**Product:** a small wind turbine for the top of a mast, charging a 24 V battery.

**Who needs it and why**
- Owners of cabins, farm sheds and remote radio sites without mains power.
- Solar panels fall short in winter; wind fills the gap.

**Goals**
- At least 350 W into the battery in a 13 m/s wind.
- Starts and begins to charge in 4 m/s.
- Follows wind from any direction, through any number of turns.
- Works unattended between two visits a year.

**Limits**
- Swept diameter at most 1.5 m, to clear guy wires.
- Everything above the mast joint under 10 kg, so that one person can lift it on.
- Survives gusts of 45 m/s with the rotor braked; blades never touch the mast.
- Can be stopped from running speed in 40 m/s.
- Outdoors in rain and sun, -30 to +60 °C.

**Must fit**
- Mast: the owner's steel tube, 51 mm outside, 3 mm wall, with the cable inside. The installer can weld. Later removal must need only hand tools.
- Charge controller: an existing unit beside the battery. It takes three-phase current, rectifies it, and can short the three wires together. The turbine must bear 30 A a phase in steady braking.

**Business**
- 20,000 a year.
- Middle price: cost matters, but failures up a mast cost more.
- We are a casting and moulding shop with our own machining. Tooling is affordable at this volume; hand laminating and hand finishing are not.

The designer's answer:

**What the wind asks**

The two ends of the wind range set the design. In 4 m/s almost nothing pushes the rotor, so every source of drag counts. In a storm the rotor must stay stopped and its blades off the mast.

I size the structure for 50 m/s, a little over the brief. One standing blade then takes about 90 N, acting 305 mm from the axis, so five put 450 N on the hub. For braking I take 27 N·m at the shaft.

**Rotor size and blade count**

A 1.3 m rotor sweeps 1.33 m². At 13 m/s the wind through it carries ½ × 1.225 × 1.33 × 13³ = 1,790 W. I plan for 9 N·m at 600 rpm, which is 565 W or 32% of that. About 125 W is lost in the head and some in rectifier and cable, leaving 400 W.

The full 1.5 m would give more power, but storm torque grows with the cube of the radius, here by 1.54. That defeats the brake described below.

Three blades would be cheaper. Five standing blades give an estimated 0.08 N·m in 3.6 m/s, just enough to overcome the generator's and bearings' drag of 0.077. Three of them give only 0.06 N·m in 4 m/s and don't start. So there are five, twisted from about 19° at the root to 3° at the tip.

**A generator that lets go in a breeze**

A step-up gear would allow a smaller generator, but the rotor would feel the generator's drag multiplied by the ratio. I drive directly. Twelve poles give 60 Hz at 600 rpm.

The magnets stand like spokes between laminated pole pieces. Two 22 mm magnet faces feed each pole, whose pitch at the air gap is only 21.7 mm, so flux is concentrated about twofold. The stator has 36 slots, a number that cogs badly with twelve poles. I therefore split the rotor into four packets, each turned 2.5° from the last, which spreads the steps over one 10° slot. Estimated cogging is about 0.01 N·m.

The shaft bearings have non-rubbing seals. A rubbing lip in front would take a share of the 0.08 N·m, so a drawn steel slinger runs over the cover's nose instead, with a greased gap behind it.

**Keeping a 0.5 mm air gap**

One bearing on each side of the magnets would carry them more stiffly, but the gap would then depend on two castings and their joint. I put both 6004 bearings in the front cover, 22 mm between centres, and turn their seat and the stator's seat in one chucking. The price is a magnet rotor that overhangs behind them.

The stator is pressed in by 0.09 mm. Aluminium grows faster than steel, by about 0.0013 mm per kelvin on 130 mm, so some 70 K of warming frees it. The four cover screws therefore pass through notches in its rim and key it.

**Stopping in a storm**

A hinged tail that furls the rotor needs a pivot, stops and damping. The controller can already short the phases, so the generator is the brake. Its estimated 25 N·m stands against about 21 N·m from the blades at 40 m/s and 24 at 45. That is too close for a fixed tail, as the weak spots show. Whether fixed-pitch blades suffice with a furling one has to be worked out.

Once the controller is disconnected, it can't brake. A 63 A three-pole switch therefore comes in the box. It is wired to the mast cable ahead of the controller and joins the three phases. The model doesn't show it.

Parted plugs free the rotor too, so a pin locks it for service. With the phases shorted and a blade held, the nose cone comes off and an 8 mm steel pin goes through one of the hub's windows, 15 mm deep into a blind hole in the front cover. The hole is 35 mm from the axis, near the window's narrow end, so that the rotor can hardly rock. The window's sides would meet 21.1 mm from the axis, each at 24.7° to its middle line. They stand (35 − 21.1) × sin 24.7° = 5.8 mm from the pin's axis at the hub's back and, with 0.9 mm of draft, 4.9 at its front, which leaves the pin 0.9 mm on each side. In 15 m/s the standing blades give 0.08 × (15/3.6)² = 1.4 N·m, about 40 N on the pin, which bends it with some 40 MPa. The pin is 110 mm long, so the cone can't be clipped on over it. It comes loose in the box, and the model shows only its hole. It serves for a visit, not for a storm: before the owner leaves, the plugs are joined again or the head comes down.

**Blades that miss the mast**

A downwind rotor needs no tail and bends away from the mast, but each blade passes through the mast's wake. I put the rotor upwind, with the tips about 140 mm clear of the tube.

At 100,000 blades a year, a one-piece moulding in PA6-GF30 beats glued shells, which need handwork. Beyond its root the aerofoil is solid and under 6 mm thick, so that it cools evenly. Deep camber stiffens it, and a grooved keel carries the root's depth outwards. At 50 m/s I estimate 50 MPa at the neck and 100 mm of bending at the tip.

Two M6 bolts hold each root through metal sleeves, so that their preload doesn't creep away in the nylon.

**Following the wind without end**

A cable left to twist would need unwinding, and the brief sets no limit on turns. Three bronze slip rings stand on the fixed yaw spindle, and spring-loaded brushes turn round them with the head. The leads go down through the hollow spindle.

The fin is about 250 cm², some 320 mm behind the yaw axis. In 4 m/s the pressure is 9.8 Pa, so side wind gives roughly 0.08 N·m.

Two 6007 bearings carry the head. The storm thrust acts 68 mm above their middle, 31 N·m; with the braking torque across it that is 41 N·m, or 2.9 kN on each over a 14 mm pitch, and about 3.1 kN on the upper one with its half of the thrust. Their static rating is about 10 kN. A rubber hood roofs them, and a light lip seal closes them below.

**Castings, mouldings and steel**

Generator cup, boom, yaw neck and fin are one A380 die casting. A separate sheet fin would add joints that can shake loose. Furling now forces one, so the tail must part from this casting at its hinge. Cover and hub are die-cast too, and only their working faces are machined. Casting asks for draft, even walls and cored pockets.

The nose cone is moulded in ASA, which stands sunlight, and clips on. The brush holder and ring carrier are moulded in flame-retardant PBT-GF30. Stator and rotor packets are stamped laminations. Spindle and flanges are S235 because they are welded.

**The mast joint**

A clamp round the tube would avoid welding but could slip round or loosen. I use a pair of 115 mm flanges with four M12 bolts on 85 mm, the EN 1092-1 DN25 pattern. The lower one is welded to the mast. A wire hanger in the mast's mouth carries the cable, with slack to draw the plugs out.

**Bought parts**

Bearings, circlips, lip seal, O-ring, key, blade sleeves, brushes, threaded inserts, cable gland, plugs and all fasteners are bought. So are the switch and the locking pin in the box. Suppliers also make the magnets, laminations and winding to our drawings.

**Order of assembly**

1. Press the bearings into the cover with their spacers, fit the circlip and press in the wound stator. Guide in the magnet rotor from behind, and add collar, slinger and key in front.
2. Press the yaw bearings into the body, add their circlip and the lip seal, slide up the finished spindle, and fit its circlip and the hood through the open front.
3. Screw in the brush gear, connect three leads and close the cover.
4. On site, weld the lower flange, wire the switch to the mast cable and close it, join the plugs and bolt the head on.
5. Bolt the blades to the hub, fit it with one M16 nut, and clip on the cone. Open the switch only when controller and battery are connected.

**Check against the brief**

- 350 W at 13 m/s: to be tested. I calculate 400 W, but small rotors often give less than calculated.
- Start and charge in 4 m/s: start to be tested, charging probably missed. I estimate a start in 3.6 m/s with the present stator, but the larger one that braking needs will drag more. In 4 m/s the blades give 0.08 × (4/3.6)² = 0.099 N·m, so it may add no more than 0.02 to the present 0.077. Charging needs 420 rpm, with the tips at seven times the speed of a 4 m/s wind, against three at rated output. Would the buyer take a controller that steps up the voltage, since more turns would cost output at 13 m/s?
- Follows the wind: to be tested in light air, where the fin's 0.08 N·m must overcome the brushes and the lip seal. Furling also sets the rotor off the yaw axis, and its thrust, up to 9.8 Pa × 1.33 m² = 13 N in 4 m/s, would outweigh this fin at 6 mm of offset. Any number of turns: met, by slip rings and bearings without stops.
- Two visits a year: to be tested. The brushes have 4 mm to wear.
- Swept diameter: met, 1.30 m.
- Under 10 kg: to be weighed. I estimate below 9 kg as drawn, but the larger stator and fin and the tail's hinge may use up the rest.
- 45 m/s gust: to be tested. The estimated bend is about 80 of 140 mm.
- Stop in 40 m/s: missed. The margin is about 4 N·m, too little without furling.
- -30 to +60 °C and weather: to be tested, and on the hottest days perhaps missed as drawn. Copper runs an estimated 60 K above the air, so 120 °C at rated output on the hottest day, within the 155 °C of class F insulation. But in 17 m/s, just before the controller brakes at 650 rpm, the blades give 13 N·m instead of 9. At 12.4 × 13/9 = 18 A the copper makes 165 W instead of 78 and may reach 160 °C, so the larger stator must be sized for this too. Plain polyester slot liners would bear about 130 °C and fibre wedges about 105, so the liners are polyester film faced with aramid and the wedges are glass-epoxy.
- Mast: met for a tube of nominal size. The flange has only 0.3 mm of play, so an oversize tube must be dressed at its end. Removal by hand tools: met, with four bolts and three plugs.
- 30 A steady braking: missed by calculation. The leads then carry 9 A/mm², but the winding carries 17 and makes 3 × 30² × 0.17 Ω = 460 W of heat, so it is the worst place. If 125 W warms the copper by 60 K, this does by 220 K in the same wind, and class F allows 95 at +60 °C. The stator must grow to hold more copper, which costs weight and starting drag and alters the brake. At the start of a stop the current reaches an estimated 50 A for a few seconds, which the controller must also stand. Steady braking puts 31 A/cm² on the brushes' 8 × 12 mm faces, so brushes, rings and plugs must be heat-tested at 30 A with the head at rest, and the brushes enlarged if they run too hot.
- Price: not costed. Magnets, laminations and winding lie outside our shop's trades, so suppliers' prices are needed before release.

**Weak spots to cure**

With the circuit open nothing limits the rotor's speed, and in a gale the brake can't catch it again. The tail must be hinged to furl the rotor even then; pivot, offset and a larger fin have to be worked out and tested, and cost weight. The model below has neither this tail nor the larger stator yet, and both hold up its release. The switch must be closed before battery or controller is disconnected, and the pin must be in before the plugs are parted; only the owner's care sees to either. This stays open until interlocks are worked out that free the terminals only with the switch closed, and the plugs only with the pin in.

design.py (build123d, millimetres) builds the pieces and their assembly, and ends with product, the parts list, where each made piece names the folder of its shop programs. Its other words: bodies: what moves as one, the first standing still; joins: how the copies of a body hold; joints: a tree, each at 0 in the pose drawn; after: joints that move first; holds_by: the pair that keeps a setting, or hand, or load; flexible: thin and springy; springs: their two ends; order: each copy with the way it comes from, and how far; show: about six seconds of the product at work; stands: false if it is held, hung or bolted down; mounted: what a wall, door or bench holds; along: threaded on before the wire is fixed; in_place: wound, tied or threaded where it sits; carries: the load of its use; yearly: how many are made in a year; spec: the ratings, loads, sizes and flows of such a product; drives: what moves each axis; tools: tool points with their payload; harnesses: wires and cables with their ends, holds and runs, cut to length. Part 1 of 3:

FILE: design.py
"""Five-blade 400 W, 24 V wind turbine on the top of its pole."""
import math

from build123d import *


# The pole's axis is z and the wind comes from -y. A name in _S is a station on the rotor's axis, upwind
# of the pole's axis; a name in _H is a height above the rotor's axis. Pieces on the rotor's axis are
# built with +z upwind and +y up.
AXIS_Z = 1000
ROTOR_TURN = 0.7
STOCK = 0.5  # left on the castings' machined faces
CAST_WALL, CAST_FILLET, POCKET_DRAFT = 3, 0.8, 3.5
CHAMFER = 0.5  # on the mouths of bores
SEAT_FIT = 0.01  # ISO 286 k5 under the bearings' inner rings
RELIEF_W, RELIEF_DEPTH = 2, 0.25  # DIN 509 undercut where a ground seat meets its shoulder

# The standard fasteners' sizes, by thread
CAP_HEAD = {4: (7, 3), 6: (10, 5)}  # diameter and key
FLATS = {6: 10, 12: 18, 16: 24}
HEAD_T = {6: 4, 12: 7.5}
HEAD_DENT = {6: (6.5, 0.3)}  # diameter and depth of the round indent in a cold-headed hexagon
NUT_T = {6: 5.2, 12: 10.8, 16: 14.8}
WASHER = {4: (4.3, 9, 0.8), 12: (13, 24, 2.5), 16: (17, 30, 3)}
WAVE_WASHER = (4.3, 9, 0.5)  # DIN 137 M4, pressed flat
WIDE_WASHER = (6.4, 18, 1.6)  # ISO 7093 M6
SEALING_WASHER = (6.2, 9.9, 1)  # DIN 7603 A 6 x 10

# Blades. The camber stiffens the solid section: standing in 50 m/s, the neck bears 50 MPa and the tip bends back 100 of the 140 mm to the pole.
BLADES = 5
TIP_R, TIP_CORNER = 650, 6
SHOULDER_R, SHOULDER_BLEND, HORN_CORNER = 84, 3, 1.5  # the aerofoil begins on this circle, in two horns
LEAD_Z = 32  # the leading edge lies in one plane, this far upwind of the seat
TRAIL_LAND, NOSE_POWER, TAIL_POWER = 0.8, 14, 4  # the higher a power, the fuller that end of the section
BLADE_ROWS = [  # radius, leading edge, trailing edge, pitch
    (45, 58.5, -66, 20, 9.5, 4.5, 1.3),
    (130, 53, -56.5, 18, 11.5, 4.5, 1.3),
    (195, 47.5, -48.5, 14, 11, 4.5, 1.3),
    (260, 41.5, -41, 10.5, 9, 4.5, 1.3),
    (320, 36, -34.5, 8, 7, 4.5, 1.3),
    (385, 31, -29, 6, 5, 4.4, 1.3),
    (450, 26.5, -24.5, 4.5, 3.5, 3.9, 1.1),
    (515, 23, -21.5, 3.5, 2.5, 3.2, 0.8),
    (580, 19.5, -20, 3, 1.7, 2.5, 0.5),
    (TIP_R, 16, -17.5, 3, 1, 2, 0.2),
]
BLADE_STATIONS = [45, 50, 58, 68, 77, 86, 95, 104, 113, 122, 135, 160] + [row[0] for row in BLADE_ROWS[2:-1]] + [615, 635, TIP_R - TIP_CORNER]
TIP_STATIONS = [TIP_R - TIP_CORNER, TIP_R - 4, TIP_R - 2, TIP_R - 0.8, TIP_R]
TANG_END, TANG_W, TANG_SLOPE = 75, 40, 0.2
TANG_START, TANG_CORNER, TANG_EDGE, TANG_T, TANG_FLOOR, TANG_WALL, TANG_BLEND = 24.5, 8.5, 0.8, 18, 12, 2.4, 0.4
MOUND_HALF, MOUND_SIDE, MOUND_RUN = 12, 24, 36  # the swelling that blends the tang into the aerofoil
KEEL_DEPTH, KEEL_SIDE, KEEL_RUN = 12, 18, 100  # a keel on the back carries the tang's depth out into the cambered section
KEEL_GROOVES = [(0, 74.5, 166), (7.2, 74, 166), (14.4, 73.5, 166), (21.6, 83.5, 140)]  # x to each side, first and last radius
GROOVE_W, GROOVE_DRAFT, FACE_T = 3, 0.7, 3.6  # the grooves core the keel to ribs behind a skin, and are open to shed rain
BLADE_BOLT_R, BLADE_BOLT_HOLE, BOLT_WELL_D = (39, 62), 6.6, 18.8
BOLT_SLEEVE, SLEEVE_PRESS = (6.4, 11, TANG_FLOOR), 0.08  # the sleeve takes the preload of the bolt's 7 N m off the nylon
TEARDROP = [(11.2, 42.5, 1.5), (14.8, 61.2, 1.5), (10.9, 61.2, 1), (9.5, 55, 10), (4, 50.5, 2.3)]  # pocket in the tang's face: x, radius, corner
CORNER_POCKET = [(10.8, 63, 0.8), (15, 63, 1), (16.6, 70.8, 1), (5.2, 71.8, 0.8), (9.8, 68, 8)]  # likewise, in its back
NECK_POCKET = [(-3, 69.8, 0.8), (3, 69.8, 0.8), (3, 72, 0.8), (-3, 72, 0.8)]  # likewise
MIDDLE_POCKET = [(-3.3, 46, 1.5), (3.3, 46, 1.5), (2.8, 52, 3), (7.5, 56.3, 0.8), (0, 54.6, 7), (-7.5, 56.3, 0.8), (-2.8, 52, 3)]  # likewise
END_POCKET = [(1.2, 27, 1), (7.7, 27, 5), (10.4, 40.5, 1), (7.6, 40.5, 1), (7.6, 34.5, 6), (1.2, 31.2, 1)]  # likewise
EJECTOR_MARKS, EJECTOR_D, EJECTOR_DEPTH = [(0, 27.5), (-13, 67), (13, 67)], 3.8, 0.2

# Nose cone and hub
CONE_PROFILE = [(76, 0), (72, 15), (65.5, 30), (56.5, 45), (44, 60), (29, 71.5), (15, 77.8), (0, 80)]
PEAK_R, PEAK_RISE, PEAK_BLEND, NOTCH_GAP, PIP_D = 16, 6.5, 2, 2.5, 7
CONE_WALL, CONE_SKIRT, NOTCH_CORNER = 2, 4, 1
CLIP_CATCH, CLIP_ARC, CLIP_SLOPE, CLIP_LAND_L = 1.8, 18, 50, 0.4  # the catches reach further in than spin and heat lift the petals; the hub's taper leads them on, and a fingertip frees each
STOP_RIB_R, STOP_RIB_T, STOP_RIB_ANGLE = 63, 1.2, 12
HUB_R, HUB_T, HUB_BOSS_T, SEAT_T, HUB_WALL = 73, 29, 24, 10, 4
HUB_PROFILE = [(HUB_R, 0), (68.5, 13, 2), (48, 21, 20), (24, HUB_T, 4)]  # radius, height, corner
WINDOW_R = (28, 67)
SEAT_PLAY = 0.25  # on each side of a tang, at the seat's floor
SEAT_POCKET = [(1.5, 25, 2), (11, 25, 2), (19, 65, 2), (11, 65, 2), (1.5, 50.5, 3), (9.5, 39, 4), (4.5, 30.5, 1), (1.5, 30.5, 2)]  # x, radius, corner
BOSS_POCKET, BOSS_DRAFT = [(-7.2, 13.2, 2), (0, 15.6, 12), (7.2, 13.2, 2), (12.8, 21, 2), (-12.8, 21, 2)], 2.2
PEAK_Z = CONE_SKIRT + SEAT_T + TANG_T
NOTCH_L = PEAK_Z + 0.3
HUB_BORE, HUB_PLAY, HUB_PAD_D, HUB_PAD = 20, 0.03, 28, 0.5
NUT_WELL_D, NUT_WELL_CORNER = 40, 3
NUT_PLAY, NUT_CORNER, NUT_BLEND, NUT_DRAFT = 0.14, 0.5, 0.3, 0.8  # the blade nuts' pockets fit like a spanner
KEY_W, KEY_L, KEY_DEPTH, HUB_KEY_DEPTH = 6, 22, 3.5, 2.8  # DIN 6885 A
# The nut, at 50 N m, clamps hub, slinger, collar and both inner rings against the shaft's shoulder with 16 kN: 80 MPa on the narrowest face.
SHAFT_THREAD, SHAFT_PITCH = 16, 2
THREAD_BLANK_D = SHAFT_THREAD - 0.65 * SHAFT_PITCH  # the thread is rolled up from this
SOCKET_FLATS, SOCKET_L = 8, 8  # for the key that holds the shaft while its nut is turned

# Generator. A pole carries 0.54 mWb, so a phase of 108 turns, 0.17 ohm and 0.5 mH gives 14.7 V at 600 rpm. Through the bridge it starts to
# charge a 24 V battery at 420 rpm, and gives 400 W at 600 rpm, with 12.4 A a phase.
# Start: cogging (0.012 N m), the iron's hysteresis (0.06) and grease (0.005) hold the rotor until the standing blades give as much, in about 3.6 m/s.
# Speed limit: the battery holds the rotor near 600 rpm, at which the blades stall in more than 13 m/s. At 650 rpm they give 13 N m
# at 17 m/s, 15 at 25, 19 at 35 and 24 at 45. There the controller shorts the phases, which brake with 25 N m through the pole cable,
# and the rotor falls to a crawl, within 2 s up to 35 m/s. It then gives 7 N m (10 A) at 35 m/s, and 16 N m (24 A) in a gust of 50.
STACK, STATOR_D, STATOR_BORE, AIR_GAP = 28, 130, 84, 0.5
STATOR_SPIGOT = 9  # the stack stands out of the cover and centres it in the body
SLOTS, TOOTH_W, SLOT_MOUTH, SLOT_START, SLOT_END = 36, 4.2, 2.2, 43, 56.5
STATOR_NOTCH_D = 6.6  # the cover screws key the stack's rim 1 mm deep, each behind a tooth, where they leave the yoke its full 5.7 mm
LINER_T, LINER_CUFF, WEDGE_T, WEDGE_W = 0.2, 2, 0.8, 3.2
LINER_L = STACK + 2 * LINER_CUFF
SLOT_R = SLOT_END * math.sin(math.pi / SLOTS) - TOOTH_W / 2
CONDUCTORS, STRANDS, WIRE_D, PHASE_AMPS = 18, 4, 0.75, 12.4  # in one slot
OVERHANG, COIL_IN_R, COIL_OUT_R, COIL_D = 12, 43.9, 57.9, 7.6
COIL_R = (COIL_IN_R + COIL_OUT_R) / 2
TIES, TIE_W, TIE_T = 6, 2.5, 0.4  # lacing round each end of the winding
POLES, MAGNET_W, MAGNET_T, MAGNET_R, MAGNET_MOUTH, GLUE_GAP = 12, 22, 7.5, 27.5, 3, 0.2  # grade N42SH
PACKETS = 4  # the rotor is skewed by one slot, in steps, which cancels the cogging at 36, 72 and 108 to the turn
MAGNET_L, PACKET_TURN = STACK / PACKETS, 360 / SLOTS / PACKETS
PACKET_L = MAGNET_L + 0.5  # a packet is one sheet longer than its magnets, so that the press bears on steel alone
CROWN_R = 14  # of the pole shoes; it holds the cogging that is left to about 0.01 N m
BARRIER_R, BARRIER_D = 21.3, 9.5
CORE_BORE, COLLAR_D, SHAFT_TAIL = 17, 26.5, 2
STATOR_PRESS, KNURL_PRESS = 0.09, 0.06
MAIN_BEARING = (20, 42, 12)  # 6004-2RZ, whose seals don't rub, so that the rotor starts
BEARING_GAP, SLEEVE_WALL, SLEEVE_PLAY = 10, 2, 0.2  # a matched pair of spacers sets the two bearings apart
BEARING_PITCH = MAIN_BEARING[2] + BEARING_GAP
MAIN_BORE_CLIP = (44.5, 1.85, 1.75)  # groove, its width and the ring's thickness to DIN 472
# A grease-packed labyrinth seals the shaft without drag: the slinger runs over the cover's nose, and the hub collar in its lip.
SLINGER_D, SLINGER_L, SLINGER_T, SLINGER_CORNER = 53, 7, 0.8, 2.5  # inside
LIP_GAP, NOSE_GAP, LIP_RELIEF = 0.5, 1.2, 1  # the slinger clears the coated nose when the wind takes up the shaft's end play
COVER_D, COVER_L, COVER_DRAFT, SWELLING_R, SWELLING_DRAFT, SWELLING_BLEND = 149, 43, 2, 8.6, 1.3, 12
COVER_BOSS_D, COVER_BOSS_L, COVER_LIP, COVER_RIBS, COVER_RIB_L = 50, 19, 3, 8, 10
LOCK_R, LOCK_PIN_D, LOCK_DEPTH, LOCK_BOSS_D, LOCK_WEB = 35, 8, 15, 13, 9  # for service, a loose pin goes through the narrow end of a hub window into this blind hole
COVER_SCREWS, COVER_PCD, COVER_SCREW_TURN = 4, 134, 45
COVER_HOLE, COVER_SINK, COVER_SINK_D, SCREW_BOSS_D = 6.4, 8, 11.4, 9.4
SCREW_SLOT_W = 4.8  # opens each cored screw hole to the stator's seat, so that no skin is cast between them
FLUTE_R, FLUTE_W, FLUTE_ARC, FLUTE_PITCH = 65.5, 10, 13, 28  # cored in cover and body, between the lands that hold the stator
O_RING, O_RING_GROOVE = (143, 1.5), (2.1, 1.15)  # width and depth in the body's face: squeezed 23%, filled 73%
SEAM = 0.6  # chamfer on the cover's rim
DRAIN_D, DRAIN_BACK = 4, 5  # behind the joint, one from each of the three lowest flutes, which run through cover and body
DRAIN_X, DRAIN_TOP_H = (-23, 0, 23), -64

JOINT_S = 62
CLIP_LAND, HUB_END_L = 4, 50  # a seat runs past its bearings for the circlip; the shaft runs past the hub's back
STACK_S = JOINT_S - STATOR_SPIGOT
FACE_S = JOINT_S + COVER_L
LIP_S = FACE_S + COVER_BOSS_L - COVER_LIP
BEARING_S = LIP_S - MAIN_BEARING[2] - BEARING_PITCH
BOSS_MOUTH_S = BEARING_S - CLIP_LAND
SLINGER_S = LIP_S + COVER_LIP + NOSE_GAP
HUB_S = SLINGER_S + SLINGER_T + HUB_PAD
SEAT_S = HUB_S + SEAT_T
HUB_FRONT_S = HUB_S + HUB_BOSS_T
SHOULDER_S = HUB_FRONT_S - 0.6  # the hub's seat ends short of the nut's washer
KEY_S = HUB_S + KEY_L / 2 + 0.3
THREAD_S = HUB_FRONT_S + SHAFT_PITCH
SHAFT_END_S = HUB_S + HUB_END_L

# Body: cup, boom and fin in one casting
BODY_D = 149.5
BODY_ROWS = [  # y, half width, top, bottom
    (-JOINT_S - STOCK, BODY_D / 2, BODY_D / 2, -BODY_D / 2),
    (-47, 73, 73, -73),
    (-30, 70, 70, -70),
    (0, 62, 62, -63),
    (40, 50, 52, -54),
    (80, 33.5, 42.5, -37),
    (115, 21, 40, -19),
    (150, 11, 41.5, -4),
    (180, 5.8, 46, 4.5),
    (210, 4.2, 50, 11.5),
    (245, 3.8, 52, 17.5),
    (278, 3.8, 50.5, 21.5),
    (306, 3.7, 46.5, 23),
    (330, 3.1, 40.5, 23.5),
    (347, 2.3, 35, 23.3),
    (357, 1.6, 31, 23),
]
WAIST_R = 59  # of the hollow, over the pole's axis
CUP_ROOM = [(64.7, JOINT_S + STOCK), (63.8, 19, 40), (WAIST_R, 0)]  # radius, station and corner of the cup's hollow
ROOM_ROWS = [  # the boom's hollow
    (0, WAIST_R, WAIST_R, -WAIST_R),
    (20, 54, 54.5, -56),
    (40, 47, 49, -51),
    (80, 30.5, 39.5, -34),
    (115, 18, 37, -15.5),
    (150, 8.3, 36.2, 0),
    (180, 3.4, 35.6, 10),
    (190, 2.4, 35.4, 14),
    (200, 1.7, 35.2, 19),
]
ROOM_TIP = (201, 0.7, 34, 20.5)  # the hollow's chamfered end
REGISTER_D, REGISTER_L = STATOR_D + 0.2, STATOR_SPIGOT + 0.3  # takes the stator's spigot
COVER_THREAD, HOLDER_THREAD = (6, 1, 12), (4, 0.7, 9)  # size, pitch and depth
SCREW_RELIEF_D = 7  # the cover screws pass between register and stator
FLUTE_L, FLUTE_END_R, BODY_FLUTE_ARC = 34, 61.5, 14.5  # where the flutes run out in the cup, and how long their arc is there
HOLDER_BOSS_D, HOLDER_RIB_L, BOSS_RUN = 8, 20, 75  # the bosses run back into the cup's wall
FIN_ROOT_T, FIN_TIP_T, FIN_EDGE = 6, 3.6, 1.5
FIN = [(160, 3, 0), (194, 5, 30), (351, -171, 25), (442, -164, 14), (379, -21, 170), (365, 31, 10), (306, 39, 0), (160, 30, 0)]  # y, z, corner radius
FIN_SLOT = [(245, 9, 11), (366, -143, 2), (373, -138, 2), (283, -4, 30), (338, 7.5, 4.5), (336, 18, 4.5), (295, 20, 100)]

# Yaw joint and mast
NECK_RIM_D, NECK_H = 84, -96
NECK_D, NECK_RIM_T, NECK_FLARE, NECK_BLEND, FLOOR_EDGE = 72, 5, 14, 4, 2
YAW_BEARING = (35, 62, 14)  # 6007-2RZ, whose seals don't rub, so that a breeze turns the head
SPINDLE_PLAY = 0.025  # ISO 286 g6: the spindle slides into the inner rings by hand, so no press load passes the balls
YAW_SHAFT_CLIP, YAW_BORE_CLIP = (33, 1.6, 1.5), (65, 2.15, 2)  # groove, its width and the ring's thickness to DIN 471 and 472
YAW_SEAL = (40, 68, 8)  # a light lip without a spring, in a seat to DIN 3760
SEAL_SINK, SEAL_GAP = 1, 5  # below and above the seal, whose lip points down, so that its back holds no water
WEEP_W, WEEP_DEPTH, WEEP_RISE = 6, 2.5, 1.5  # a channel on the lee side, over and behind the seal, drains the room under the bearings
SEAL_STEP_H = NECK_H + SEAL_SINK + YAW_SEAL[2]
YAW_BEARING_H = SEAL_STEP_H + SEAL_GAP
YAW_SHOULDER_H = YAW_BEARING_H + 2 * YAW_BEARING[2]
FLOOR_H = YAW_SHOULDER_H + CLIP_LAND
CARRIER_SCREW_H, SPINDLE_TOP_H = FLOOR_H + 2, FLOOR_H + 6  # with the hood lifted, a key reaches the carrier's set screw over the body's floor
# The hood plugs the neck's opening and roofs the yaw bearings: condensate and brush dust pass round it to the drains. It doesn't touch the spindle.
HOOD_D, HOOD_BRIM_D, HOOD_BORE, HOOD_WALL, HOOD_CORNER = 56.6, 59, 28, 2.4, 1.5  # 0.5 a side tight in the opening
HOOD_FOOT, HOOD_BRIM, HOOD_EAVES, HOOD_TOP, HOOD_ROOF_T = -3.5, 0.5, 7, 12.5, 2  # heights over the body's floor
SPINDLE_D = 48
SPINDLE_SINK, SINK_PLAY = 4, 0.2  # the recess in the flange that centres the spindle
SPINDLE_BORES = [(42, -101), (34, -86), (28, -61)]  # diameter, and the height at which it ends
GLAND_THREAD, GLAND_THREAD_L, FINE_PITCH = 20, 8, 1.5  # EN 62444, under the yaw flange, where a spanner reaches it
GLAND_FLATS, GLAND_L, GLAND_BORE, GLAND_GRIP, LEAD_D, LEAD_R = 24, 27, 13, 12, 4.6, 3.3  # its insert has a hole for each lead
FLANGE_D, FLANGE_BOLTS, FLANGE_PCD, FLANGE_HOLE = 115, 4, 85, 14  # EN 1092-1 DN25
FLANGE_H, YAW_FLANGE_T, POLE_FLANGE_T, FLANGE_CHAMFER = -146, 10, 14, 1
FLANGE_TURN = 6
POLE_D = 51  # EN 10220 tube
POLE_WALL, POLE_PLAY = 3, 0.3
POLE_SETBACK = 4  # the pole ends this far inside its flange, and the cable hanger's ring lies on it
HANGER_WIRE, HANGER_R, HANGER_ARC, HANGER_BEND, HANGER_L = 3, 24, 290, 4.5, 600
HANGER_BENDS = [(0, 0, HANGER_ARC, HANGER_R), (0, 0, 60, HANGER_BEND), (1, -90, 90, HANGER_BEND), (HANGER_L, 135, 180, HANGER_BEND)]  # feed, turn, angle, radius
HANGER_HOOK, HANGER_TURN = 15, -132  # the hook keeps the cable ties from sliding off; the stem stands at -x, between two plugs
SLACK_R, SLACK_X, SLACK_PITCH, SLACK_TURNS = 14, 3, 50, 5  # 250 mm of slack lets the sockets be drawn 80 out of the pole's mouth
PLUG_H, PLUG_R = FLANGE_H - 170, 11  # the three latching plugs hang side by side in the pole
POLE_L = AXIS_Z + FLANGE_H - POLE_SETBACK
HANGER_H = FLANGE_H - POLE_SETBACK + HANGER_WIRE / 2
SPINDLE_FOOT = YAW_FLANGE_T - SPINDLE_SINK
SPINDLE_L = SPINDLE_TOP_H - FLANGE_H

# Slip ring and brush gear
PHASES = "UVW"
RINGS = len(PHASES)
RING_D, RING_BORE, RING_W, RING_PLAY = 30, 24, 9, 0.2
SPACER_D, SPACER_T = 29, 3  # below the rings' tracks, so that no brush rides on plastic
RING_H, RING_PITCH = -32, RING_W + SPACER_T
LUG_R, LUG_W, LUG_HOLE = 5.5, 6, 2.8  # solder eye inside each ring
CARRIER_THREAD, CARRIER_THREAD_L, CARRIER_TAP_L, CARRIER_BORE, CARRIER_FLATS = 24, 10, 13, 17.5, 27
CARRIER_COLLAR, CARRIER_BLEND = 3, 0.8
BRUSH_W, BRUSH_T, BRUSH_L, SHUNT_D = 12, 8, 12, 2
SPRING_D, SPRING_WIRE, SPRING_L, SPRING_FREE, SPRING_COILS = 6, 0.4, 8, 24, 7  # 2.9 N, and 2.2 N after 4 mm of wear
TERMINAL_T, TERMINAL_PITCH, TERMINAL_HOLE, SHUNT_HOLE, CABLE_LUG_T = 1, 24, 4.3, 2.1, 1
HOLDER_PITCH, HOLDER_T, HOLDER_HOLE, BRIDGE_W, TERMINAL_BOSS_D = 92, 3.5, 4.5, 11, 10
HOLDER_PLATE, BRUSH_BOXES, BRIDGE_RIB, BRUSH_PLAY = (38, 41), (17.5, 38), (78, 2.6, 4), 0.2
HOLDER_CORNER, HOLDER_BLEND = 2, 0.6
INSERT_D, INSERT_L = 5, 8  # knurled M4 inserts, moulded in
EYE_X, EYE_Y, EYE_D, EYE_WALL, EYE_ARM = 38, 34, 10, 3.2, 12  # the eye that keeps the stator leads off rotor and rings
EYE_SLIT, EYE_LIP = 3.8, 1  # the leads are pushed in sideways, one by one
LUG_ANGLE = 360 / RINGS
CARRIER_SEAT = RING_H - SPINDLE_TOP_H
CARRIER_TOP = CARRIER_SEAT + RINGS * RING_PITCH
HOLDER_S = RING_D / 2 + 1.5
TERMINAL_S = RING_D / 2 + BRUSH_L + SPRING_L
BRUSH_H = [RING_H + RING_W / 2 + k * RING_PITCH for k in range(RINGS)]

# Screws: thread and length
BLADE_BOLT, FLANGE_BOLT = (6, 30), (12, 50)
COVER_SCREW, HOLDER_SCREW, TERMINAL_SCREW = (COVER_THREAD[0], 55), (HOLDER_THREAD[0], 12), (4, 8)
CARRIER_SCREW = (4, 5)

UP = (Align.CENTER, Align.CENTER, Align.MIN)
DOWN = (Align.CENTER, Align.CENTER, Align.MAX)
FLIP = Rot(180, 0, 0)


def outline(corners, plane=Plane.XY):
    """A face through corners (u, v) or (u, v, radius), with the plane's normal."""
    points = [c[:2] for c in corners]
    if sum(a[0] * b[1] - a[1] * b[0] for a, b in zip(points, points[1:] + points[:1])) < 0:
        points.reverse()
    with BuildSketch(mode=Mode.PRIVATE) as sketch:
        Polygon(*points, align=None)
        for u, v, radius in (c for c in corners if len(c) > 2 and c[2]):
            fillet(sketch.vertices().sort_by_distance((u, v, 0))[0], radius)
    return plane * sketch.sketch.face()


def mirrored(corners):
    return [(-u, *rest) for u, *rest in reversed(corners)]


def half_section(corners):
    """The (r, z) outline of a round piece."""
    return outline(corners, Plane.XZ)


def to_axis(contour):
    """The (r, z) outline between a turned contour and its axis."""
    return half_section([(0, contour[0][1]), *contour, (0, contour[-1][1])])


def band(one_d, other_d, start, width):
    """The (r, z) outline of a groove or sleeve between two diameters."""
    return half_section([(one_d / 2, start), (other_d / 2, start), (other_d / 2, start + width), (one_d / 2, start + width)])


def ring(bore, outside, width):
    with BuildPart() as part:
        Cylinder(outside / 2, width, align=UP)
        Hole(bore / 2)
    return part.part


def drill_point(d, angle=140):
    return d / 2 / math.tan(math.radians(angle / 2))


def tap_drill(d, pitch, depth):
    """Diameter, and depth to the point, of the hole under a blind thread."""
    return d - pitch, depth + 3 * pitch + drill_point(d - pitch)


def tapped_hole(d, pitch, depth):
    """A blind thread below z = 0."""
    core, point = tap_drill(d, pitch, depth)
    with BuildPart(mode=Mode.PRIVATE) as hole:
        revolve(half_section([(0, 0), (d / 2, 0), (d / 2, -depth), (core / 2, -depth), (core / 2, drill_point(core) - point), (0, -point)]), Axis.Z)
    return hole.part


def lean(depth, angle):
    """How far a drafted wall leans over its depth."""
    return depth * math.tan(math.radians(angle))


def polar(radius, angle):
    return radius * math.cos(math.radians(angle)), radius * math.sin(math.radians(angle))


def regular(sides, inner_d, corner, turn=0):
    """The rounded corners of a regular polygon round a circle."""
    return [(*polar(inner_d / 2 / math.cos(math.pi / sides), turn + 360 / sides * k), corner) for k in range(sides)]


def between(rows, at):
    """The row of a table at a place between two of its rows."""
    a, b = next((a, b) for a, b in zip(rows, rows[1:]) if at <= b[0])
    return [u + (v - u) * (at - a[0]) / (b[0] - a[0]) for u, v in zip(a[1:], b[1:])]


# ---------------------------------------------------------------- wind rotor

def tang_half(r):
    return TANG_W / 2 + TANG_SLOPE * (r - TANG_END)


def tang_outline(gap, end, z):
    """The wedge of a blade's tang, grown by gap and run out to the radius end."""
    start = TANG_START - gap
    side = [(tang_half(start) + gap, start, TANG_CORNER + gap), (tang_half(end) + gap, end, 2)]
    return outline(side + mirrored(side), Plane.XY.offset(z))


def fade(away):
    """Falls smoothly from 1 to 0 as away goes from 0 to 1."""
    return (1 + math.cos(math.pi * min(max(away, 0), 1))) / 2


def near_tang(x, r, side, run):
    return fade(math.hypot(max(abs(x) - MOUND_HALF, 0) / side, max(r - TANG_END, 0) / run))


def chord_share(x, r):
    """0 at the leading edge, 1 at the trailing edge."""
    lead, trail = blade_edges(r)
    return min(max((lead - x) / (lead - trail), 0), 1)


def camber_z(x, r):
    """Height of the section's middle over the blade's seat."""
    lead, trail, pitch, camber, thick, _ = between(BLADE_ROWS, r)
    s = (lead - x) / (lead - trail)
    free = LEAD_Z - (lead - x) * math.tan(math.radians(pitch)) - 4 * camber * s * (1 - s)
    crown = TANG_T - 1 - thick / 2
    return free + (crown - free) * near_tang(x, r, MOUND_SIDE, MOUND_RUN)


def half_thickness(x, r):
    s, thick = chord_share(x, r), between(BLADE_ROWS, r)[4]
    return math.sqrt(1 - (1 - s) ** NOSE_POWER) * (thick + s ** TAIL_POWER * (TRAIL_LAND - thick)) / 2


def face_z(x, r):
    """Height of the hollow face, which meets the wind."""
    return camber_z(x, r) + half_thickness(x, r)


def back_z(x, r):
    """Height of the suction face, which swells most at a third of the chord."""
    s = chord_share(x, r)
    swell = 27 / 4 * s * (1 - s) ** 2 * between(BLADE_ROWS, r)[5]
    return camber_z(x, r) - half_thickness(x, r) - swell - (KEEL_DEPTH - swell) * near_tang(x, r, KEEL_SIDE, KEEL_RUN)


def blade_edges(r):
    """Leading and trailing edge, with the tip's corners rounded."""
    lead, trail = between(BLADE_ROWS, r)[:2]
    into = max(r - TIP_R + TIP_CORNER - 0.5, 0)
    inset = TIP_CORNER - math.sqrt(TIP_CORNER ** 2 - into ** 2)
    return lead - inset, trail + inset


def aerofoil(r, steps=28):
    """The section at radius r: round nose, hollow toward the wind, a land at the trailing edge."""
    lead, trail = blade_edges(r)
    across = [trail + (lead - trail) * math.cos(math.pi / 2 * k / steps) for k in range(steps + 1)]
    sides = [Edge.make_spline([Vector(x, r, height(x, r)) for x in across], parameters=list(range(steps + 1))) for height in (face_z, back_z)]
    return Face(Wire([*sides, Edge.make_line(sides[0] @ 1, sides[1] @ 1)]))


def blade_wing():
    with BuildPart(mode=Mode.PRIVATE) as wing:
        loft([aerofoil(r) for r in BLADE_STATIONS])
    return wing.part


def keel_grooves():
    """Deepest at the neck, and running out with the keel"""
    wing = blade_wing()
    with BuildPart(mode=Mode.PRIVATE) as grooves:
        with BuildSketch(Plane.XY.offset(TANG_T)):
            for x, start, end in KEEL_GROOVES:
                with Locations(*[(side, (start + end) / 2) for side in {x, -x}]):
                    SlotOverall(end - start, GROOVE_W, rotation=90)
        extrude(amount=-TANG_T - LEAD_Z, taper=-GROOVE_DRAFT)
        add(Pos(0, 0, -FACE_T) * wing, mode=Mode.INTERSECT)
    return grooves.part


def root_cut():
    """What is cut from the aerofoil's root: it leaves two rounded horns, and a tongue that runs into the tang."""
    start, end = BLADE_STATIONS[0], SHOULDER_R + 10
    (lead_in, trail_in), (lead_out, trail_out) = blade_edges(start), blade_edges(end)
    tongue = [(tang_half(r) - 0.5, r) for r in (BLADE_BOLT_R[1], end)]
    with BuildSketch(mode=Mode.PRIVATE) as kept:
        add(outline([(lead_in + 0.3, start), (lead_out + 0.3, end), (trail_out - 0.3, end), (trail_in - 0.3, start)]))
        Circle(SHOULDER_R, mode=Mode.SUBTRACT)
        fillet(kept.vertices().sort_by(Axis.Y)[:2], HORN_CORNER)
        add(outline(tongue + mirrored(tongue)))
        fillet(kept.vertices().sort_by_distance((0, SHOULDER_R, 0))[:2], SHOULDER_BLEND)
    with BuildSketch(Plane.XY.offset(-LEAD_Z), mode=Mode.PRIVATE) as cut:
        Rectangle(2 * end, end - 1, align=(Align.CENTER, Align.MIN))
        add(kept.sketch, mode=Mode.SUBTRACT)
    return cut.sketch


def tang_back_pockets():
    """Cored from the seat face, where the tang would be thick"""
    with BuildPart(mode=Mode.PRIVATE) as pockets:
        for corners, height in ((CORNER_POCKET, TANG_T), (END_POCKET, TANG_FLOOR)):
            add(cast_pocket(corners, height - TANG_WALL, TANG_BLEND, GROOVE_DRAFT))
        mirror(about=Plane.YZ)
        for corners in (MIDDLE_POCKET, NECK_POCKET):
            add(cast_pocket(corners, TANG_FLOOR - TANG_WALL, TANG_BLEND, GROOVE_DRAFT))
    return pockets.part


def blade_outside():
    """Twisted aerofoil with a wedge-shaped tang, pocketed in its face. The radius runs along y, the seat face is z = 0."""
    wing, cut = blade_wing(), root_cut()
    with BuildPart() as tang:
        extrude(tang_outline(0, SHOULDER_R, TANG_T), -TANG_T, taper=1)
        fillet(tang.faces().filter_by(Plane.XY).edges(), TANG_EDGE)
        Cone(TANG_END - 0.3, TANG_END, TANG_T, align=UP, mode=Mode.INTERSECT)
    with BuildPart() as blade:
        add(wing)
        loft([aerofoil(r) for r in TIP_STATIONS])
        extrude(cut, 3 * LEAD_Z, mode=Mode.SUBTRACT)
        add(tang.part)
        with Locations(*[(0, r, TANG_FLOOR) for r in BLADE_BOLT_R]):
            Cone(BOLT_WELL_D / 2 - 0.2, BOLT_WELL_D / 2, TANG_T - TANG_FLOOR, align=UP, mode=Mode.SUBTRACT)
            Cylinder((BOLT_SLEEVE[1] - SLEEVE_PRESS) / 2, TANG_FLOOR, align=DOWN, mode=Mode.SUBTRACT)
        for corners in (TEARDROP, mirrored(TEARDROP)):
            extrude(outline(corners, Plane.XY.offset(TANG_WALL)), TANG_T - TANG_WALL, taper=-0.7, mode=Mode.SUBTRACT)
        with Locations(*[(*mark, TANG_T) for mark in EJECTOR_MARKS]):
            Cylinder(EJECTOR_D / 2, EJECTOR_DEPTH, align=DOWN, mode=Mode.SUBTRACT)
    return blade.part


def make_blade():
    """One solid moulding; only tang and keel are cored, from the back."""
    outside, hollows = blade_outside(), [keel_grooves(), tang_back_pockets()]
    with BuildPart() as blade:
        add(outside)
        for hollow in hollows:
            add(hollow, mode=Mode.SUBTRACT)
    return blade.part


def hub_window():
    """The opening between two seats, toward -y."""
    half_pitch = 180 / BLADES
    wedge = math.degrees(math.atan(TANG_SLOPE))
    apex = (tang_half(0) + HUB_WALL) * math.cos(math.radians(wedge)) / math.sin(math.radians(half_pitch - wedge))
    along, across = polar(HUB_R, half_pitch - wedge)
    with BuildPart(mode=Mode.PRIVATE) as window:
        with BuildSketch() as sector:
            add(outline([(0, -apex), (across, -apex - along), (-across, -apex - along)]))
            Circle(WINDOW_R[1], mode=Mode.INTERSECT)
            Circle(WINDOW_R[0], mode=Mode.SUBTRACT)
            fillet(sector.vertices(), 2)
        extrude(amount=HUB_T, taper=2)
    return window.part


def cast_pocket(corners, depth, blend=CAST_FILLET, angle=POCKET_DRAFT):
    """A cored pocket above z = 0, drafted, and rounded at its floor."""
    with BuildPart(mode=Mode.PRIVATE) as pocket:
        extrude(outline(corners), depth)
        draft(pocket.faces().filter_by(Plane.XY, reverse=True), Plane.XY, angle)
        fillet(pocket.edges().group_by(Axis.Z)[-1], blend)
    return pocket.part


def hub_back_hollows():
    """A window, and the pockets behind one seat, two of which keep its nuts from turning"""
    depth = SEAT_T - HUB_WALL
    nut_pocket = cast_pocket(regular(6, FLATS[6] + 2 * NUT_PLAY, NUT_CORNER), depth, NUT_BLEND, NUT_DRAFT)
    with BuildPart(mode=Mode.PRIVATE) as hollows:
        add(cast_pocket(SEAT_POCKET, depth))
        mirror(about=Plane.YZ)
        with Locations(*[(0, r) for r in BLADE_BOLT_R]):
            add(nut_pocket)
        add(cast_pocket(BOSS_POCKET, HUB_BOSS_T - HUB_WALL, angle=BOSS_DRAFT))
        add(hub_window())
    return hollows.part


def hub_casting():
    """Spider with five walled seats, windows between them and a five-sided well for the shaft nut"""
    bore, pad = HUB_BORE / 2 - STOCK, HUB_PAD_D / 2
    well = cast_pocket(regular(BLADES, NUT_WELL_D, NUT_WELL_CORNER, turn=90), HUB_T - HUB_BOSS_T)
    back = hub_back_hollows()
    with BuildPart() as seat:
        extrude(tang_outline(SEAT_PLAY - lean(TANG_T, 1), SHOULDER_R, SEAT_T), HUB_T, taper=-2)
        fillet(seat.edges().group_by(Axis.Z)[0], CAST_FILLET)
        with Locations(*[(0, r, SEAT_T) for r in BLADE_BOLT_R]):
            Cone(BLADE_BOLT_HOLE / 2, BLADE_BOLT_HOLE / 2 + 0.3, HUB_WALL, align=DOWN)
    with BuildPart() as hub:
        revolve(half_section([(bore - 0.3, -HUB_PAD - STOCK), (pad, -HUB_PAD - STOCK), (pad + 0.3, 0), *HUB_PROFILE, (pad, HUB_T), (bore + 0.3, HUB_BOSS_T)]), Axis.Z)
        with Locations((0, 0, HUB_T)):
            add(well, rotation=(180, 0, 0), mode=Mode.SUBTRACT)
        with PolarLocations(0, BLADES):
            add(seat.part, mode=Mode.SUBTRACT)
            add(back, mode=Mode.SUBTRACT)
    return hub.part


def make_hub():
    """The casting faced, reamed 20 H7 and broached for a DIN 6885 key."""
    casting, bore = hub_casting(), HUB_BORE / 2
    with BuildPart() as hub:
        add(casting)
        Hole(bore)
        with Locations((0, 0, -HUB_PAD)):
            Cylinder(HUB_PAD_D, 2 * STOCK, align=DOWN, mode=Mode.SUBTRACT)
            Cone(bore + CHAMFER, bore, CHAMFER, align=UP, mode=Mode.SUBTRACT)
            Box(KEY_W, bore + HUB_KEY_DEPTH, HUB_T, align=(Align.CENTER, Align.MAX, Align.MIN), mode=Mode.SUBTRACT)
    return hub.part


def dome(inset):
    """Half section of the nose cone's outside, or of the room inside its wall."""
    (radius, _), (_, height) = CONE_PROFILE[0], CONE_PROFILE[-1]
    points = [(r * (1 - inset / radius), z * (1 - inset / height)) for r, z in CONE_PROFILE]
    with BuildSketch(Plane.XZ.rotated((0, 0, -90)), mode=Mode.PRIVATE) as section:
        with BuildLine():
            Spline(*points, tangents=[(-0.18, 1), (-1, 0)])
            Polyline(points[-1], (0, 0), points[0])
        make_face()
    return section.sketch


def cone_notch():
    with BuildPart(mode=Mode.PRIVATE) as notch:
        extrude(tang_outline(NOTCH_GAP, SHOULDER_R, 0), NOTCH_L, taper=3)
        fillet(notch.edges().group_by(Axis.Z)[-1].filter_by(Axis.X, reverse=True), NOTCH_CORNER)
    return notch.part


def cone_peaks(inset):
    """The blisters over the notches, or the rooms inside their walls."""
    with BuildPart(mode=Mode.PRIVATE) as peak:
        with BuildSketch(Plane.XZ):
            Ellipse(PEAK_R - inset, PEAK_RISE - inset, rotation=180)
            split(bisect_by=Plane.YZ)
        revolve(axis=Axis.Z)
    with BuildPart(mode=Mode.PRIVATE) as peaks:
        with Locations((0, 0, PEAK_Z)), PolarLocations(TANG_END - PEAK_R, BLADES, 90):
            add(peak.part, rotation=(0, 0, 180))
    return peaks.part


def cone_stop_ribs():
    """Two ribs in each petal, which seat on the hub's rim"""
    with BuildPart(mode=Mode.PRIVATE) as ribs:
        with BuildSketch(Plane.XY.offset(NOTCH_L + 2)):
            for side in (1, -1):
                with PolarLocations(STOP_RIB_R, BLADES, side * STOP_RIB_ANGLE - 90):
                    Rectangle(HUB_R - STOP_RIB_R, STOP_RIB_T + 0.3, align=(Align.MIN, Align.CENTER))
        extrude(amount=CONE_SKIRT + SEAT_T - NOTCH_L, taper=0.6)
        revolve(dome(CONE_WALL / 2), Axis.Z, mode=Mode.INTERSECT)
        revolve(Pos(0, 0, CONE_SKIRT) * to_axis(HUB_PROFILE), Axis.Z, mode=Mode.SUBTRACT)
    return ribs.part


def make_nose_cone():
    """Dome notched round the tangs, with a peak over each notch. A clip on each petal snaps behind the hub."""
    notch, peaks, peak_rooms, ribs = cone_notch(), cone_peaks(0), cone_peaks(CONE_WALL), cone_stop_ribs()
    radius, height, catch = CONE_PROFILE[0][0], CONE_PROFILE[-1][1], HUB_R - CLIP_CATCH
    with BuildPart() as clip:
        slope = [(r, CONE_SKIRT + lean(r - HUB_R, CLIP_SLOPE)) for r in (radius - 1.5, catch)]
        barb = [(radius - CONE_WALL, 0.3), (radius - 1, 0.3), *slope, (catch, slope[1][1] - CLIP_LAND_L)]
        revolve(half_section(barb), Axis.Z, CLIP_ARC)
    with BuildPart() as cone:
        revolve(dome(0), Axis.Z)
        add(peaks)
        fillet(cone.edges(Select.NEW), PEAK_BLEND)
        revolve(dome(CONE_WALL), Axis.Z, mode=Mode.SUBTRACT)
        with PolarLocations(0, BLADES):
            add(notch, mode=Mode.SUBTRACT)
        add(peak_rooms, mode=Mode.SUBTRACT)
        add(ribs)
        with PolarLocations(0, BLADES, -90 - CLIP_ARC / 2):
            add(clip.part)
        with Locations((0, 0, height)):  # pip at the gate
            Cone(PIP_D / 2, PIP_D / 2 - 1.5, 1)
    return cone.part


# ---------------------------------------------------------------- generator

def cover_screws():
    return PolarLocations(COVER_PCD / 2, COVER_SCREWS, COVER_SCREW_TURN)


def cover_outline(z, inset=0, swelling_inset=0):
    """The cup's outside, with a blended swelling for each screw."""
    with BuildSketch(Plane.XY.offset(z), mode=Mode.PRIVATE) as cup:
        with cover_screws():
            Circle(SWELLING_R - swelling_inset)
        Circle(COVER_D / 2 - inset)
        fillet([v for v in cup.vertices() if abs(v.Y) > 1 and math.isclose(math.hypot(v.X, v.Y), COVER_D / 2 - inset)], SWELLING_BLEND)
    return cup.sketch


def flutes(arc, length, end_r, end_w):
    """Three round-ended hollows between each two screws, from z = 0 up"""
    with BuildPart(mode=Mode.PRIVATE) as flute:
        for z, radius, width in ((0, FLUTE_R, FLUTE_W), (length, end_r, end_w)):
            with BuildSketch(Plane.XY.offset(z)):
                with BuildLine(mode=Mode.PRIVATE):
                    middle = CenterArc((0, 0), radius, -arc / 2, arc)
                SlotArc(middle, width)
        loft()
        fillet(flute.edges().group_by(Axis.Z)[-1], CAST_FILLET)
    with BuildPart(mode=Mode.PRIVATE) as hollows:
        for turn in (-FLUTE_PITCH, 0, FLUTE_PITCH):
            with PolarLocations(0, COVER_SCREWS, turn):
                add(flute.part)
    return hollows.part


def cover_casting():
    """Ribbed cup with a bearing boss, four screw bosses and a blind hole for the locking pin. The joint face is z = 0"""
    seat, stator, boss, sink = MAIN_BEARING[1] / 2 - STOCK, STATOR_D / 2 - STOCK, COVER_BOSS_D / 2, COVER_SINK_D / 2
    step, floor, nose, head = STACK - STATOR_SPIGOT - STOCK, COVER_L - CAST_WALL, COVER_L + COVER_BOSS_L, COVER_L - COVER_SINK
    mouth, lip, throat = BOSS_MOUTH_S - JOINT_S, LIP_S - JOINT_S - STOCK, COLLAR_D / 2 + LIP_GAP - STOCK
    relief = lip + STOCK + LIP_RELIEF
    hollows = flutes(FLUTE_ARC, floor + STOCK, FLUTE_R, FLUTE_W - 2)
    with BuildPart() as screw_boss:
        revolve(to_axis([(SCREW_BOSS_D / 2, step), (SCREW_BOSS_D / 2 + 0.5, head - 5, 2), (sink + 1.5, head - 2), (sink + 1.8, floor)]), Axis.Z)
    with BuildPart() as screw_hole:
        revolve(to_axis([(COVER_HOLE / 2 - 0.3, -STOCK), (COVER_HOLE / 2 - 0.9, head), (sink, head, 0.6), (sink + 0.3, COVER_L)]), Axis.Z)
        with BuildSketch(Plane.XY.offset(-STOCK)):
            Rectangle(COVER_HOLE, SCREW_SLOT_W, align=(Align.MAX, Align.CENTER))
        extrude(amount=step + STOCK, taper=1.5)
    with BuildPart() as rib:
        with BuildSketch(Plane.XY.offset(floor)):
            with Locations(((boss + COIL_IN_R) / 2 - 2.5, 0)):
                SlotOverall(COIL_IN_R - boss + 1, CAST_WALL + 0.6)
        extrude(amount=-COVER_RIB_L, taper=3)
    with BuildPart() as lock_boss:  # between two ribs, and joined to the bearing boss by a web
        with Locations((LOCK_R, 0, floor - LOCK_DEPTH)):
            Cone(LOCK_BOSS_D / 2, LOCK_BOSS_D / 2 + 0.3, LOCK_DEPTH, align=UP)
        with BuildSketch(Plane.XY.offset(floor)):
            with Locations((LOCK_R, 0)):
                Rectangle(LOCK_R - seat - 2, LOCK_WEB, align=(Align.MAX, Align.CENTER))
        extrude(amount=-LOCK_DEPTH, taper=1)
    with BuildPart() as room:
        revolve(to_axis([(stator + 0.2, -STOCK), (stator - 0.4, step), (stator - 1.2, step), (stator - 1.9, floor), (boss + 0.7, floor),
                         (boss, mouth), (seat + 0.2, mouth), (seat - 0.6, lip), (seat - 2, lip), (seat - 2.2, relief), (throat, relief),
                         (throat - 0.2, nose)]), Axis.Z)
        with cover_screws():
            add(screw_boss.part, mode=Mode.SUBTRACT)
        with PolarLocations(0, COVER_RIBS, 180 / COVER_RIBS):
            add(rib.part, mode=Mode.SUBTRACT)
        fillet(room.edges().filter_by_position(Axis.Z, floor - 0.1, floor + 0.1), CAST_FILLET)
        add(lock_boss.part, mode=Mode.SUBTRACT)
        with Locations((0, 0, -STOCK)):
            add(hollows)
    with BuildPart() as cover:
        loft([cover_outline(-STOCK), cover_outline(COVER_L, COVER_DRAFT, SWELLING_DRAFT)])
        fillet(cover.edges().group_by(Axis.Z)[-1], 1)
        revolve(to_axis([(boss + 9, floor), (boss + 9, COVER_L), (boss + 1, COVER_L, 7), (boss, nose, 2)]), Axis.Z)
        add(room.part, mode=Mode.SUBTRACT)
        with cover_screws():
            add(screw_hole.part, mode=Mode.SUBTRACT)
        with Locations((LOCK_R, 0, COVER_L - LOCK_DEPTH)):
            Cone(LOCK_PIN_D / 2 + 0.1, LOCK_PIN_D / 2 + 0.3, LOCK_DEPTH + 2, align=UP, mode=Mode.SUBTRACT)
    return cover.part


def cover_bores():
    """The (r, z) contours of the stator's seat and of the seat for two 6004 bearings, each from its mouth to its shoulder."""
    stator, seat = STATOR_D / 2, MAIN_BEARING[1] / 2
    mouth, lip = BOSS_MOUTH_S - JOINT_S, LIP_S - JOINT_S
    return ([(stator + 0.4, 0), (stator, 1), (stator, STACK - STATOR_SPIGOT)],
            [(seat + CHAMFER, mouth), (seat, mouth + CHAMFER), (seat, lip)])


def make_front_cover():
    """Joint face, stator seat and bearing seat are turned in one chucking, which keeps the air gap even."""
    casting = cover_casting()
    groove, groove_w, _ = MAIN_BORE_CLIP
    with BuildPart() as cover:
        add(casting)
        Cylinder(BODY_D, 2 * STOCK, align=DOWN, mode=Mode.SUBTRACT)
        for contour in cover_bores():
            revolve(to_axis(contour), Axis.Z, mode=Mode.SUBTRACT)
        revolve(band(0, groove, BEARING_S - JOINT_S, -groove_w), Axis.Z, mode=Mode.SUBTRACT)
        revolve(half_section([(COVER_D / 2 - SEAM, 0), (COVER_D / 2 + 2, 0), (COVER_D / 2 + 2, SEAM + 2)]), Axis.Z, mode=Mode.SUBTRACT)
        Hole(COLLAR_D / 2 + LIP_GAP)
        with cover_screws():
            Hole(COVER_HOLE / 2)
    return cover.part


def slot_outline(inset, start):
    """A round-bottomed slot between parallel teeth, along +x."""
    angle = math.pi / SLOTS
    half = (start * math.sin(angle) - TOOTH_W / 2 - inset) / math.cos(angle)
    radius = SLOT_R - inset
    x, y = SLOT_END - radius * math.sin(angle), radius * math.cos(angle)
    with BuildSketch(mode=Mode.PRIVATE) as slot:
        with BuildLine():
            Polyline((x, y), (start, half), (start, -half), (x, -y))
            ThreePointArc((x, -y), (SLOT_END + radius, 0), (x, y))
        make_face()
    return slot.sketch


def stator_slots():
    return PolarLocations(0, SLOTS)


def make_stator_core(stock=0):
    """Stack of 0.5 mm laminations, with a shallow notch for each cover screw"""
    slot = slot_outline(0, SLOT_START)
    with BuildPart() as core:
        with BuildSketch():
            Circle((STATOR_D + STATOR_PRESS) / 2 + stock)
            Circle(STATOR_BORE / 2, mode=Mode.SUBTRACT)
            with stator_slots():
                add(slot, mode=Mode.SUBTRACT)
            with PolarLocations(STATOR_BORE / 2, SLOTS):
                Rectangle(4, SLOT_MOUTH, mode=Mode.SUBTRACT)
            with cover_screws():
                Circle(STATOR_NOTCH_D / 2, mode=Mode.SUBTRACT)
        extrude(amount=STACK)
    return core.part


def make_slot_liner():
    """Aramid-faced polyester film folded round the slot's bottom"""
    with BuildPart() as liner:
        extrude(slot_outline(0, SLOT_START + WEDGE_T), LINER_L)
        extrude(slot_outline(LINER_T, SLOT_START), LINER_L, mode=Mode.SUBTRACT)
    return liner.part


def make_slot_wedge():
    """Glass-epoxy strip that shuts a slot's mouth"""
    with BuildPart() as wedge:
        Box(WEDGE_T, WEDGE_W, LINER_L, align=(Align.MIN, Align.CENTER, Align.MIN))
    return wedge.part


def coil_bed():
    """The (r, z) outline of the ring in which the coils' heads cross."""
    top = OVERHANG - COIL_D / 2
    return half_section([(COIL_IN_R, LINER_CUFF), (COIL_OUT_R, LINER_CUFF), (COIL_OUT_R, top, 4), (COIL_IN_R, top, 4)])

def coil_ends():
    """The overlapping heads of the coils, each spanning one pole. The stack's face is z = 0"""
    half_span, r = 180 / POLES + 3, COIL_D / 2
    with BuildPart(mode=Mode.PRIVATE) as head:
        with BuildLine() as arch:
            ThreePointArc((*polar(COIL_OUT_R - r - 0.4, -half_span), LINER_CUFF + r), (COIL_R, 0, OVERHANG - r),
                          (*polar(COIL_IN_R + r + 0.4, half_span), LINER_CUFF + r))
        with BuildSketch(Plane(arch.line @ 0, z_dir=arch.line % 0)):
            Circle(r)
        sweep()
    with BuildPart(mode=Mode.PRIVATE) as ends:
        revolve(coil_bed(), Axis.Z)
        with PolarLocations(0, SLOTS // 2, 180 / SLOTS):
            add(head.part)
    return ends.part


def make_winding():
    """Eighteen coils in one layer, six to a phase, joined in star and drawn as the room that they fill"""
    ends = coil_ends()
    with BuildPart() as bar:
        extrude(Plane.XY.offset(-LINER_CUFF) * slot_outline(LINER_T, SLOT_START + WEDGE_T), LINER_L)
    with BuildPart() as winding:
        with Locations((0, 0, STACK)):
            add(ends)
        mirror(about=Plane.XY.offset(STACK / 2))
        with stator_slots():
            add(bar.part)
    return winding.part


def magnet_slots():
    return PolarLocations(MAGNET_R, POLES)


def make_rotor_core():
    """One packet of the laminated spoke rotor, with crowned pole shoes. Lips hold the magnets, and round holes starve the webs of leakage flux"""
    radius = STATOR_BORE / 2 - AIR_GAP
    with BuildPart() as core:
        with BuildSketch():
            Circle(MAGNET_R)
            with PolarLocations(radius - CROWN_R, POLES, 180 / POLES):
                Circle(CROWN_R)
            Circle(CORE_BORE / 2, mode=Mode.SUBTRACT)
            with magnet_slots():
                Rectangle(MAGNET_W + GLUE_GAP, MAGNET_T + GLUE_GAP, mode=Mode.SUBTRACT)
                Rectangle(MAGNET_W, MAGNET_MOUTH, align=(Align.MIN, Align.CENTER), mode=Mode.SUBTRACT)
            with PolarLocations(BARRIER_R, POLES):
                Circle(BARRIER_D / 2, mode=Mode.SUBTRACT)
        extrude(amount=PACKET_L)
    return core.part


def make_magnet():
    """Magnetised through its thickness; neighbours face like pole to like pole"""
    with BuildPart() as magnet:
        Box(MAGNET_W, MAGNET_T, MAGNET_L, align=UP)
        chamfer(magnet.edges().filter_by(Axis.Z), 0.3)
    return magnet.part


def make_inner_spacer():
    """Between the shaft bearings' inner rings"""
    return ring(MAIN_BEARING[0] + SLEEVE_PLAY, COLLAR_D, BEARING_GAP)


def make_outer_spacer():
    """Between their outer rings"""
    return ring(MAIN_BEARING[1] - 2 * SLEEVE_WALL, MAIN_BEARING[1] - SLEEVE_PLAY, BEARING_GAP)


def make_hub_collar():
    """Between the front bearing's inner ring and the slinger"""
    return ring(MAIN_BEARING[0] + SLEEVE_PLAY, COLLAR_D, SLINGER_S - LIP_S)


def slinger_contour(grown, length):
    """The (r, z) contour of the slinger's inside, or of its outside, from the rim to the bottom."""
    radius = SLINGER_D / 2 + grown
    return [(radius, -length), (radius, grown, SLINGER_CORNER + grown)]


def make_slinger():
    """Drawn cup that turns with the hub and throws the rain off the cover's nose"""
    with BuildPart() as slinger:
        revolve(to_axis(slinger_contour(SLINGER_T, SLINGER_L)), Axis.Z)
        revolve(to_axis(slinger_contour(0, SLINGER_L)), Axis.Z, mode=Mode.SUBTRACT)
        Hole((HUB_BORE + SLEEVE_PLAY) / 2)
    return slinger.part


def shaft_seats():
    """The turned (r, z) contours of the hub's and bearings' seats, and of the rotor core's, each from its free end to the collar."""
    hub, seat, core, collar = (HUB_BORE - HUB_PLAY) / 2, (MAIN_BEARING[0] + SEAT_FIT) / 2, (CORE_BORE + KNURL_PRESS) / 2, COLLAR_D / 2
    bearing, lip, shoulder = (s - STACK_S for s in (BEARING_S, LIP_S, SHOULDER_S))
    return ([(hub - 0.3, shoulder), (hub, shoulder - 0.6), (hub, lip + 1), (seat, lip), (seat, bearing), (collar, bearing)],
            [(core - CHAMFER, -SHAFT_TAIL), (core, 1 - SHAFT_TAIL), (core, STACK), (collar, STACK)])
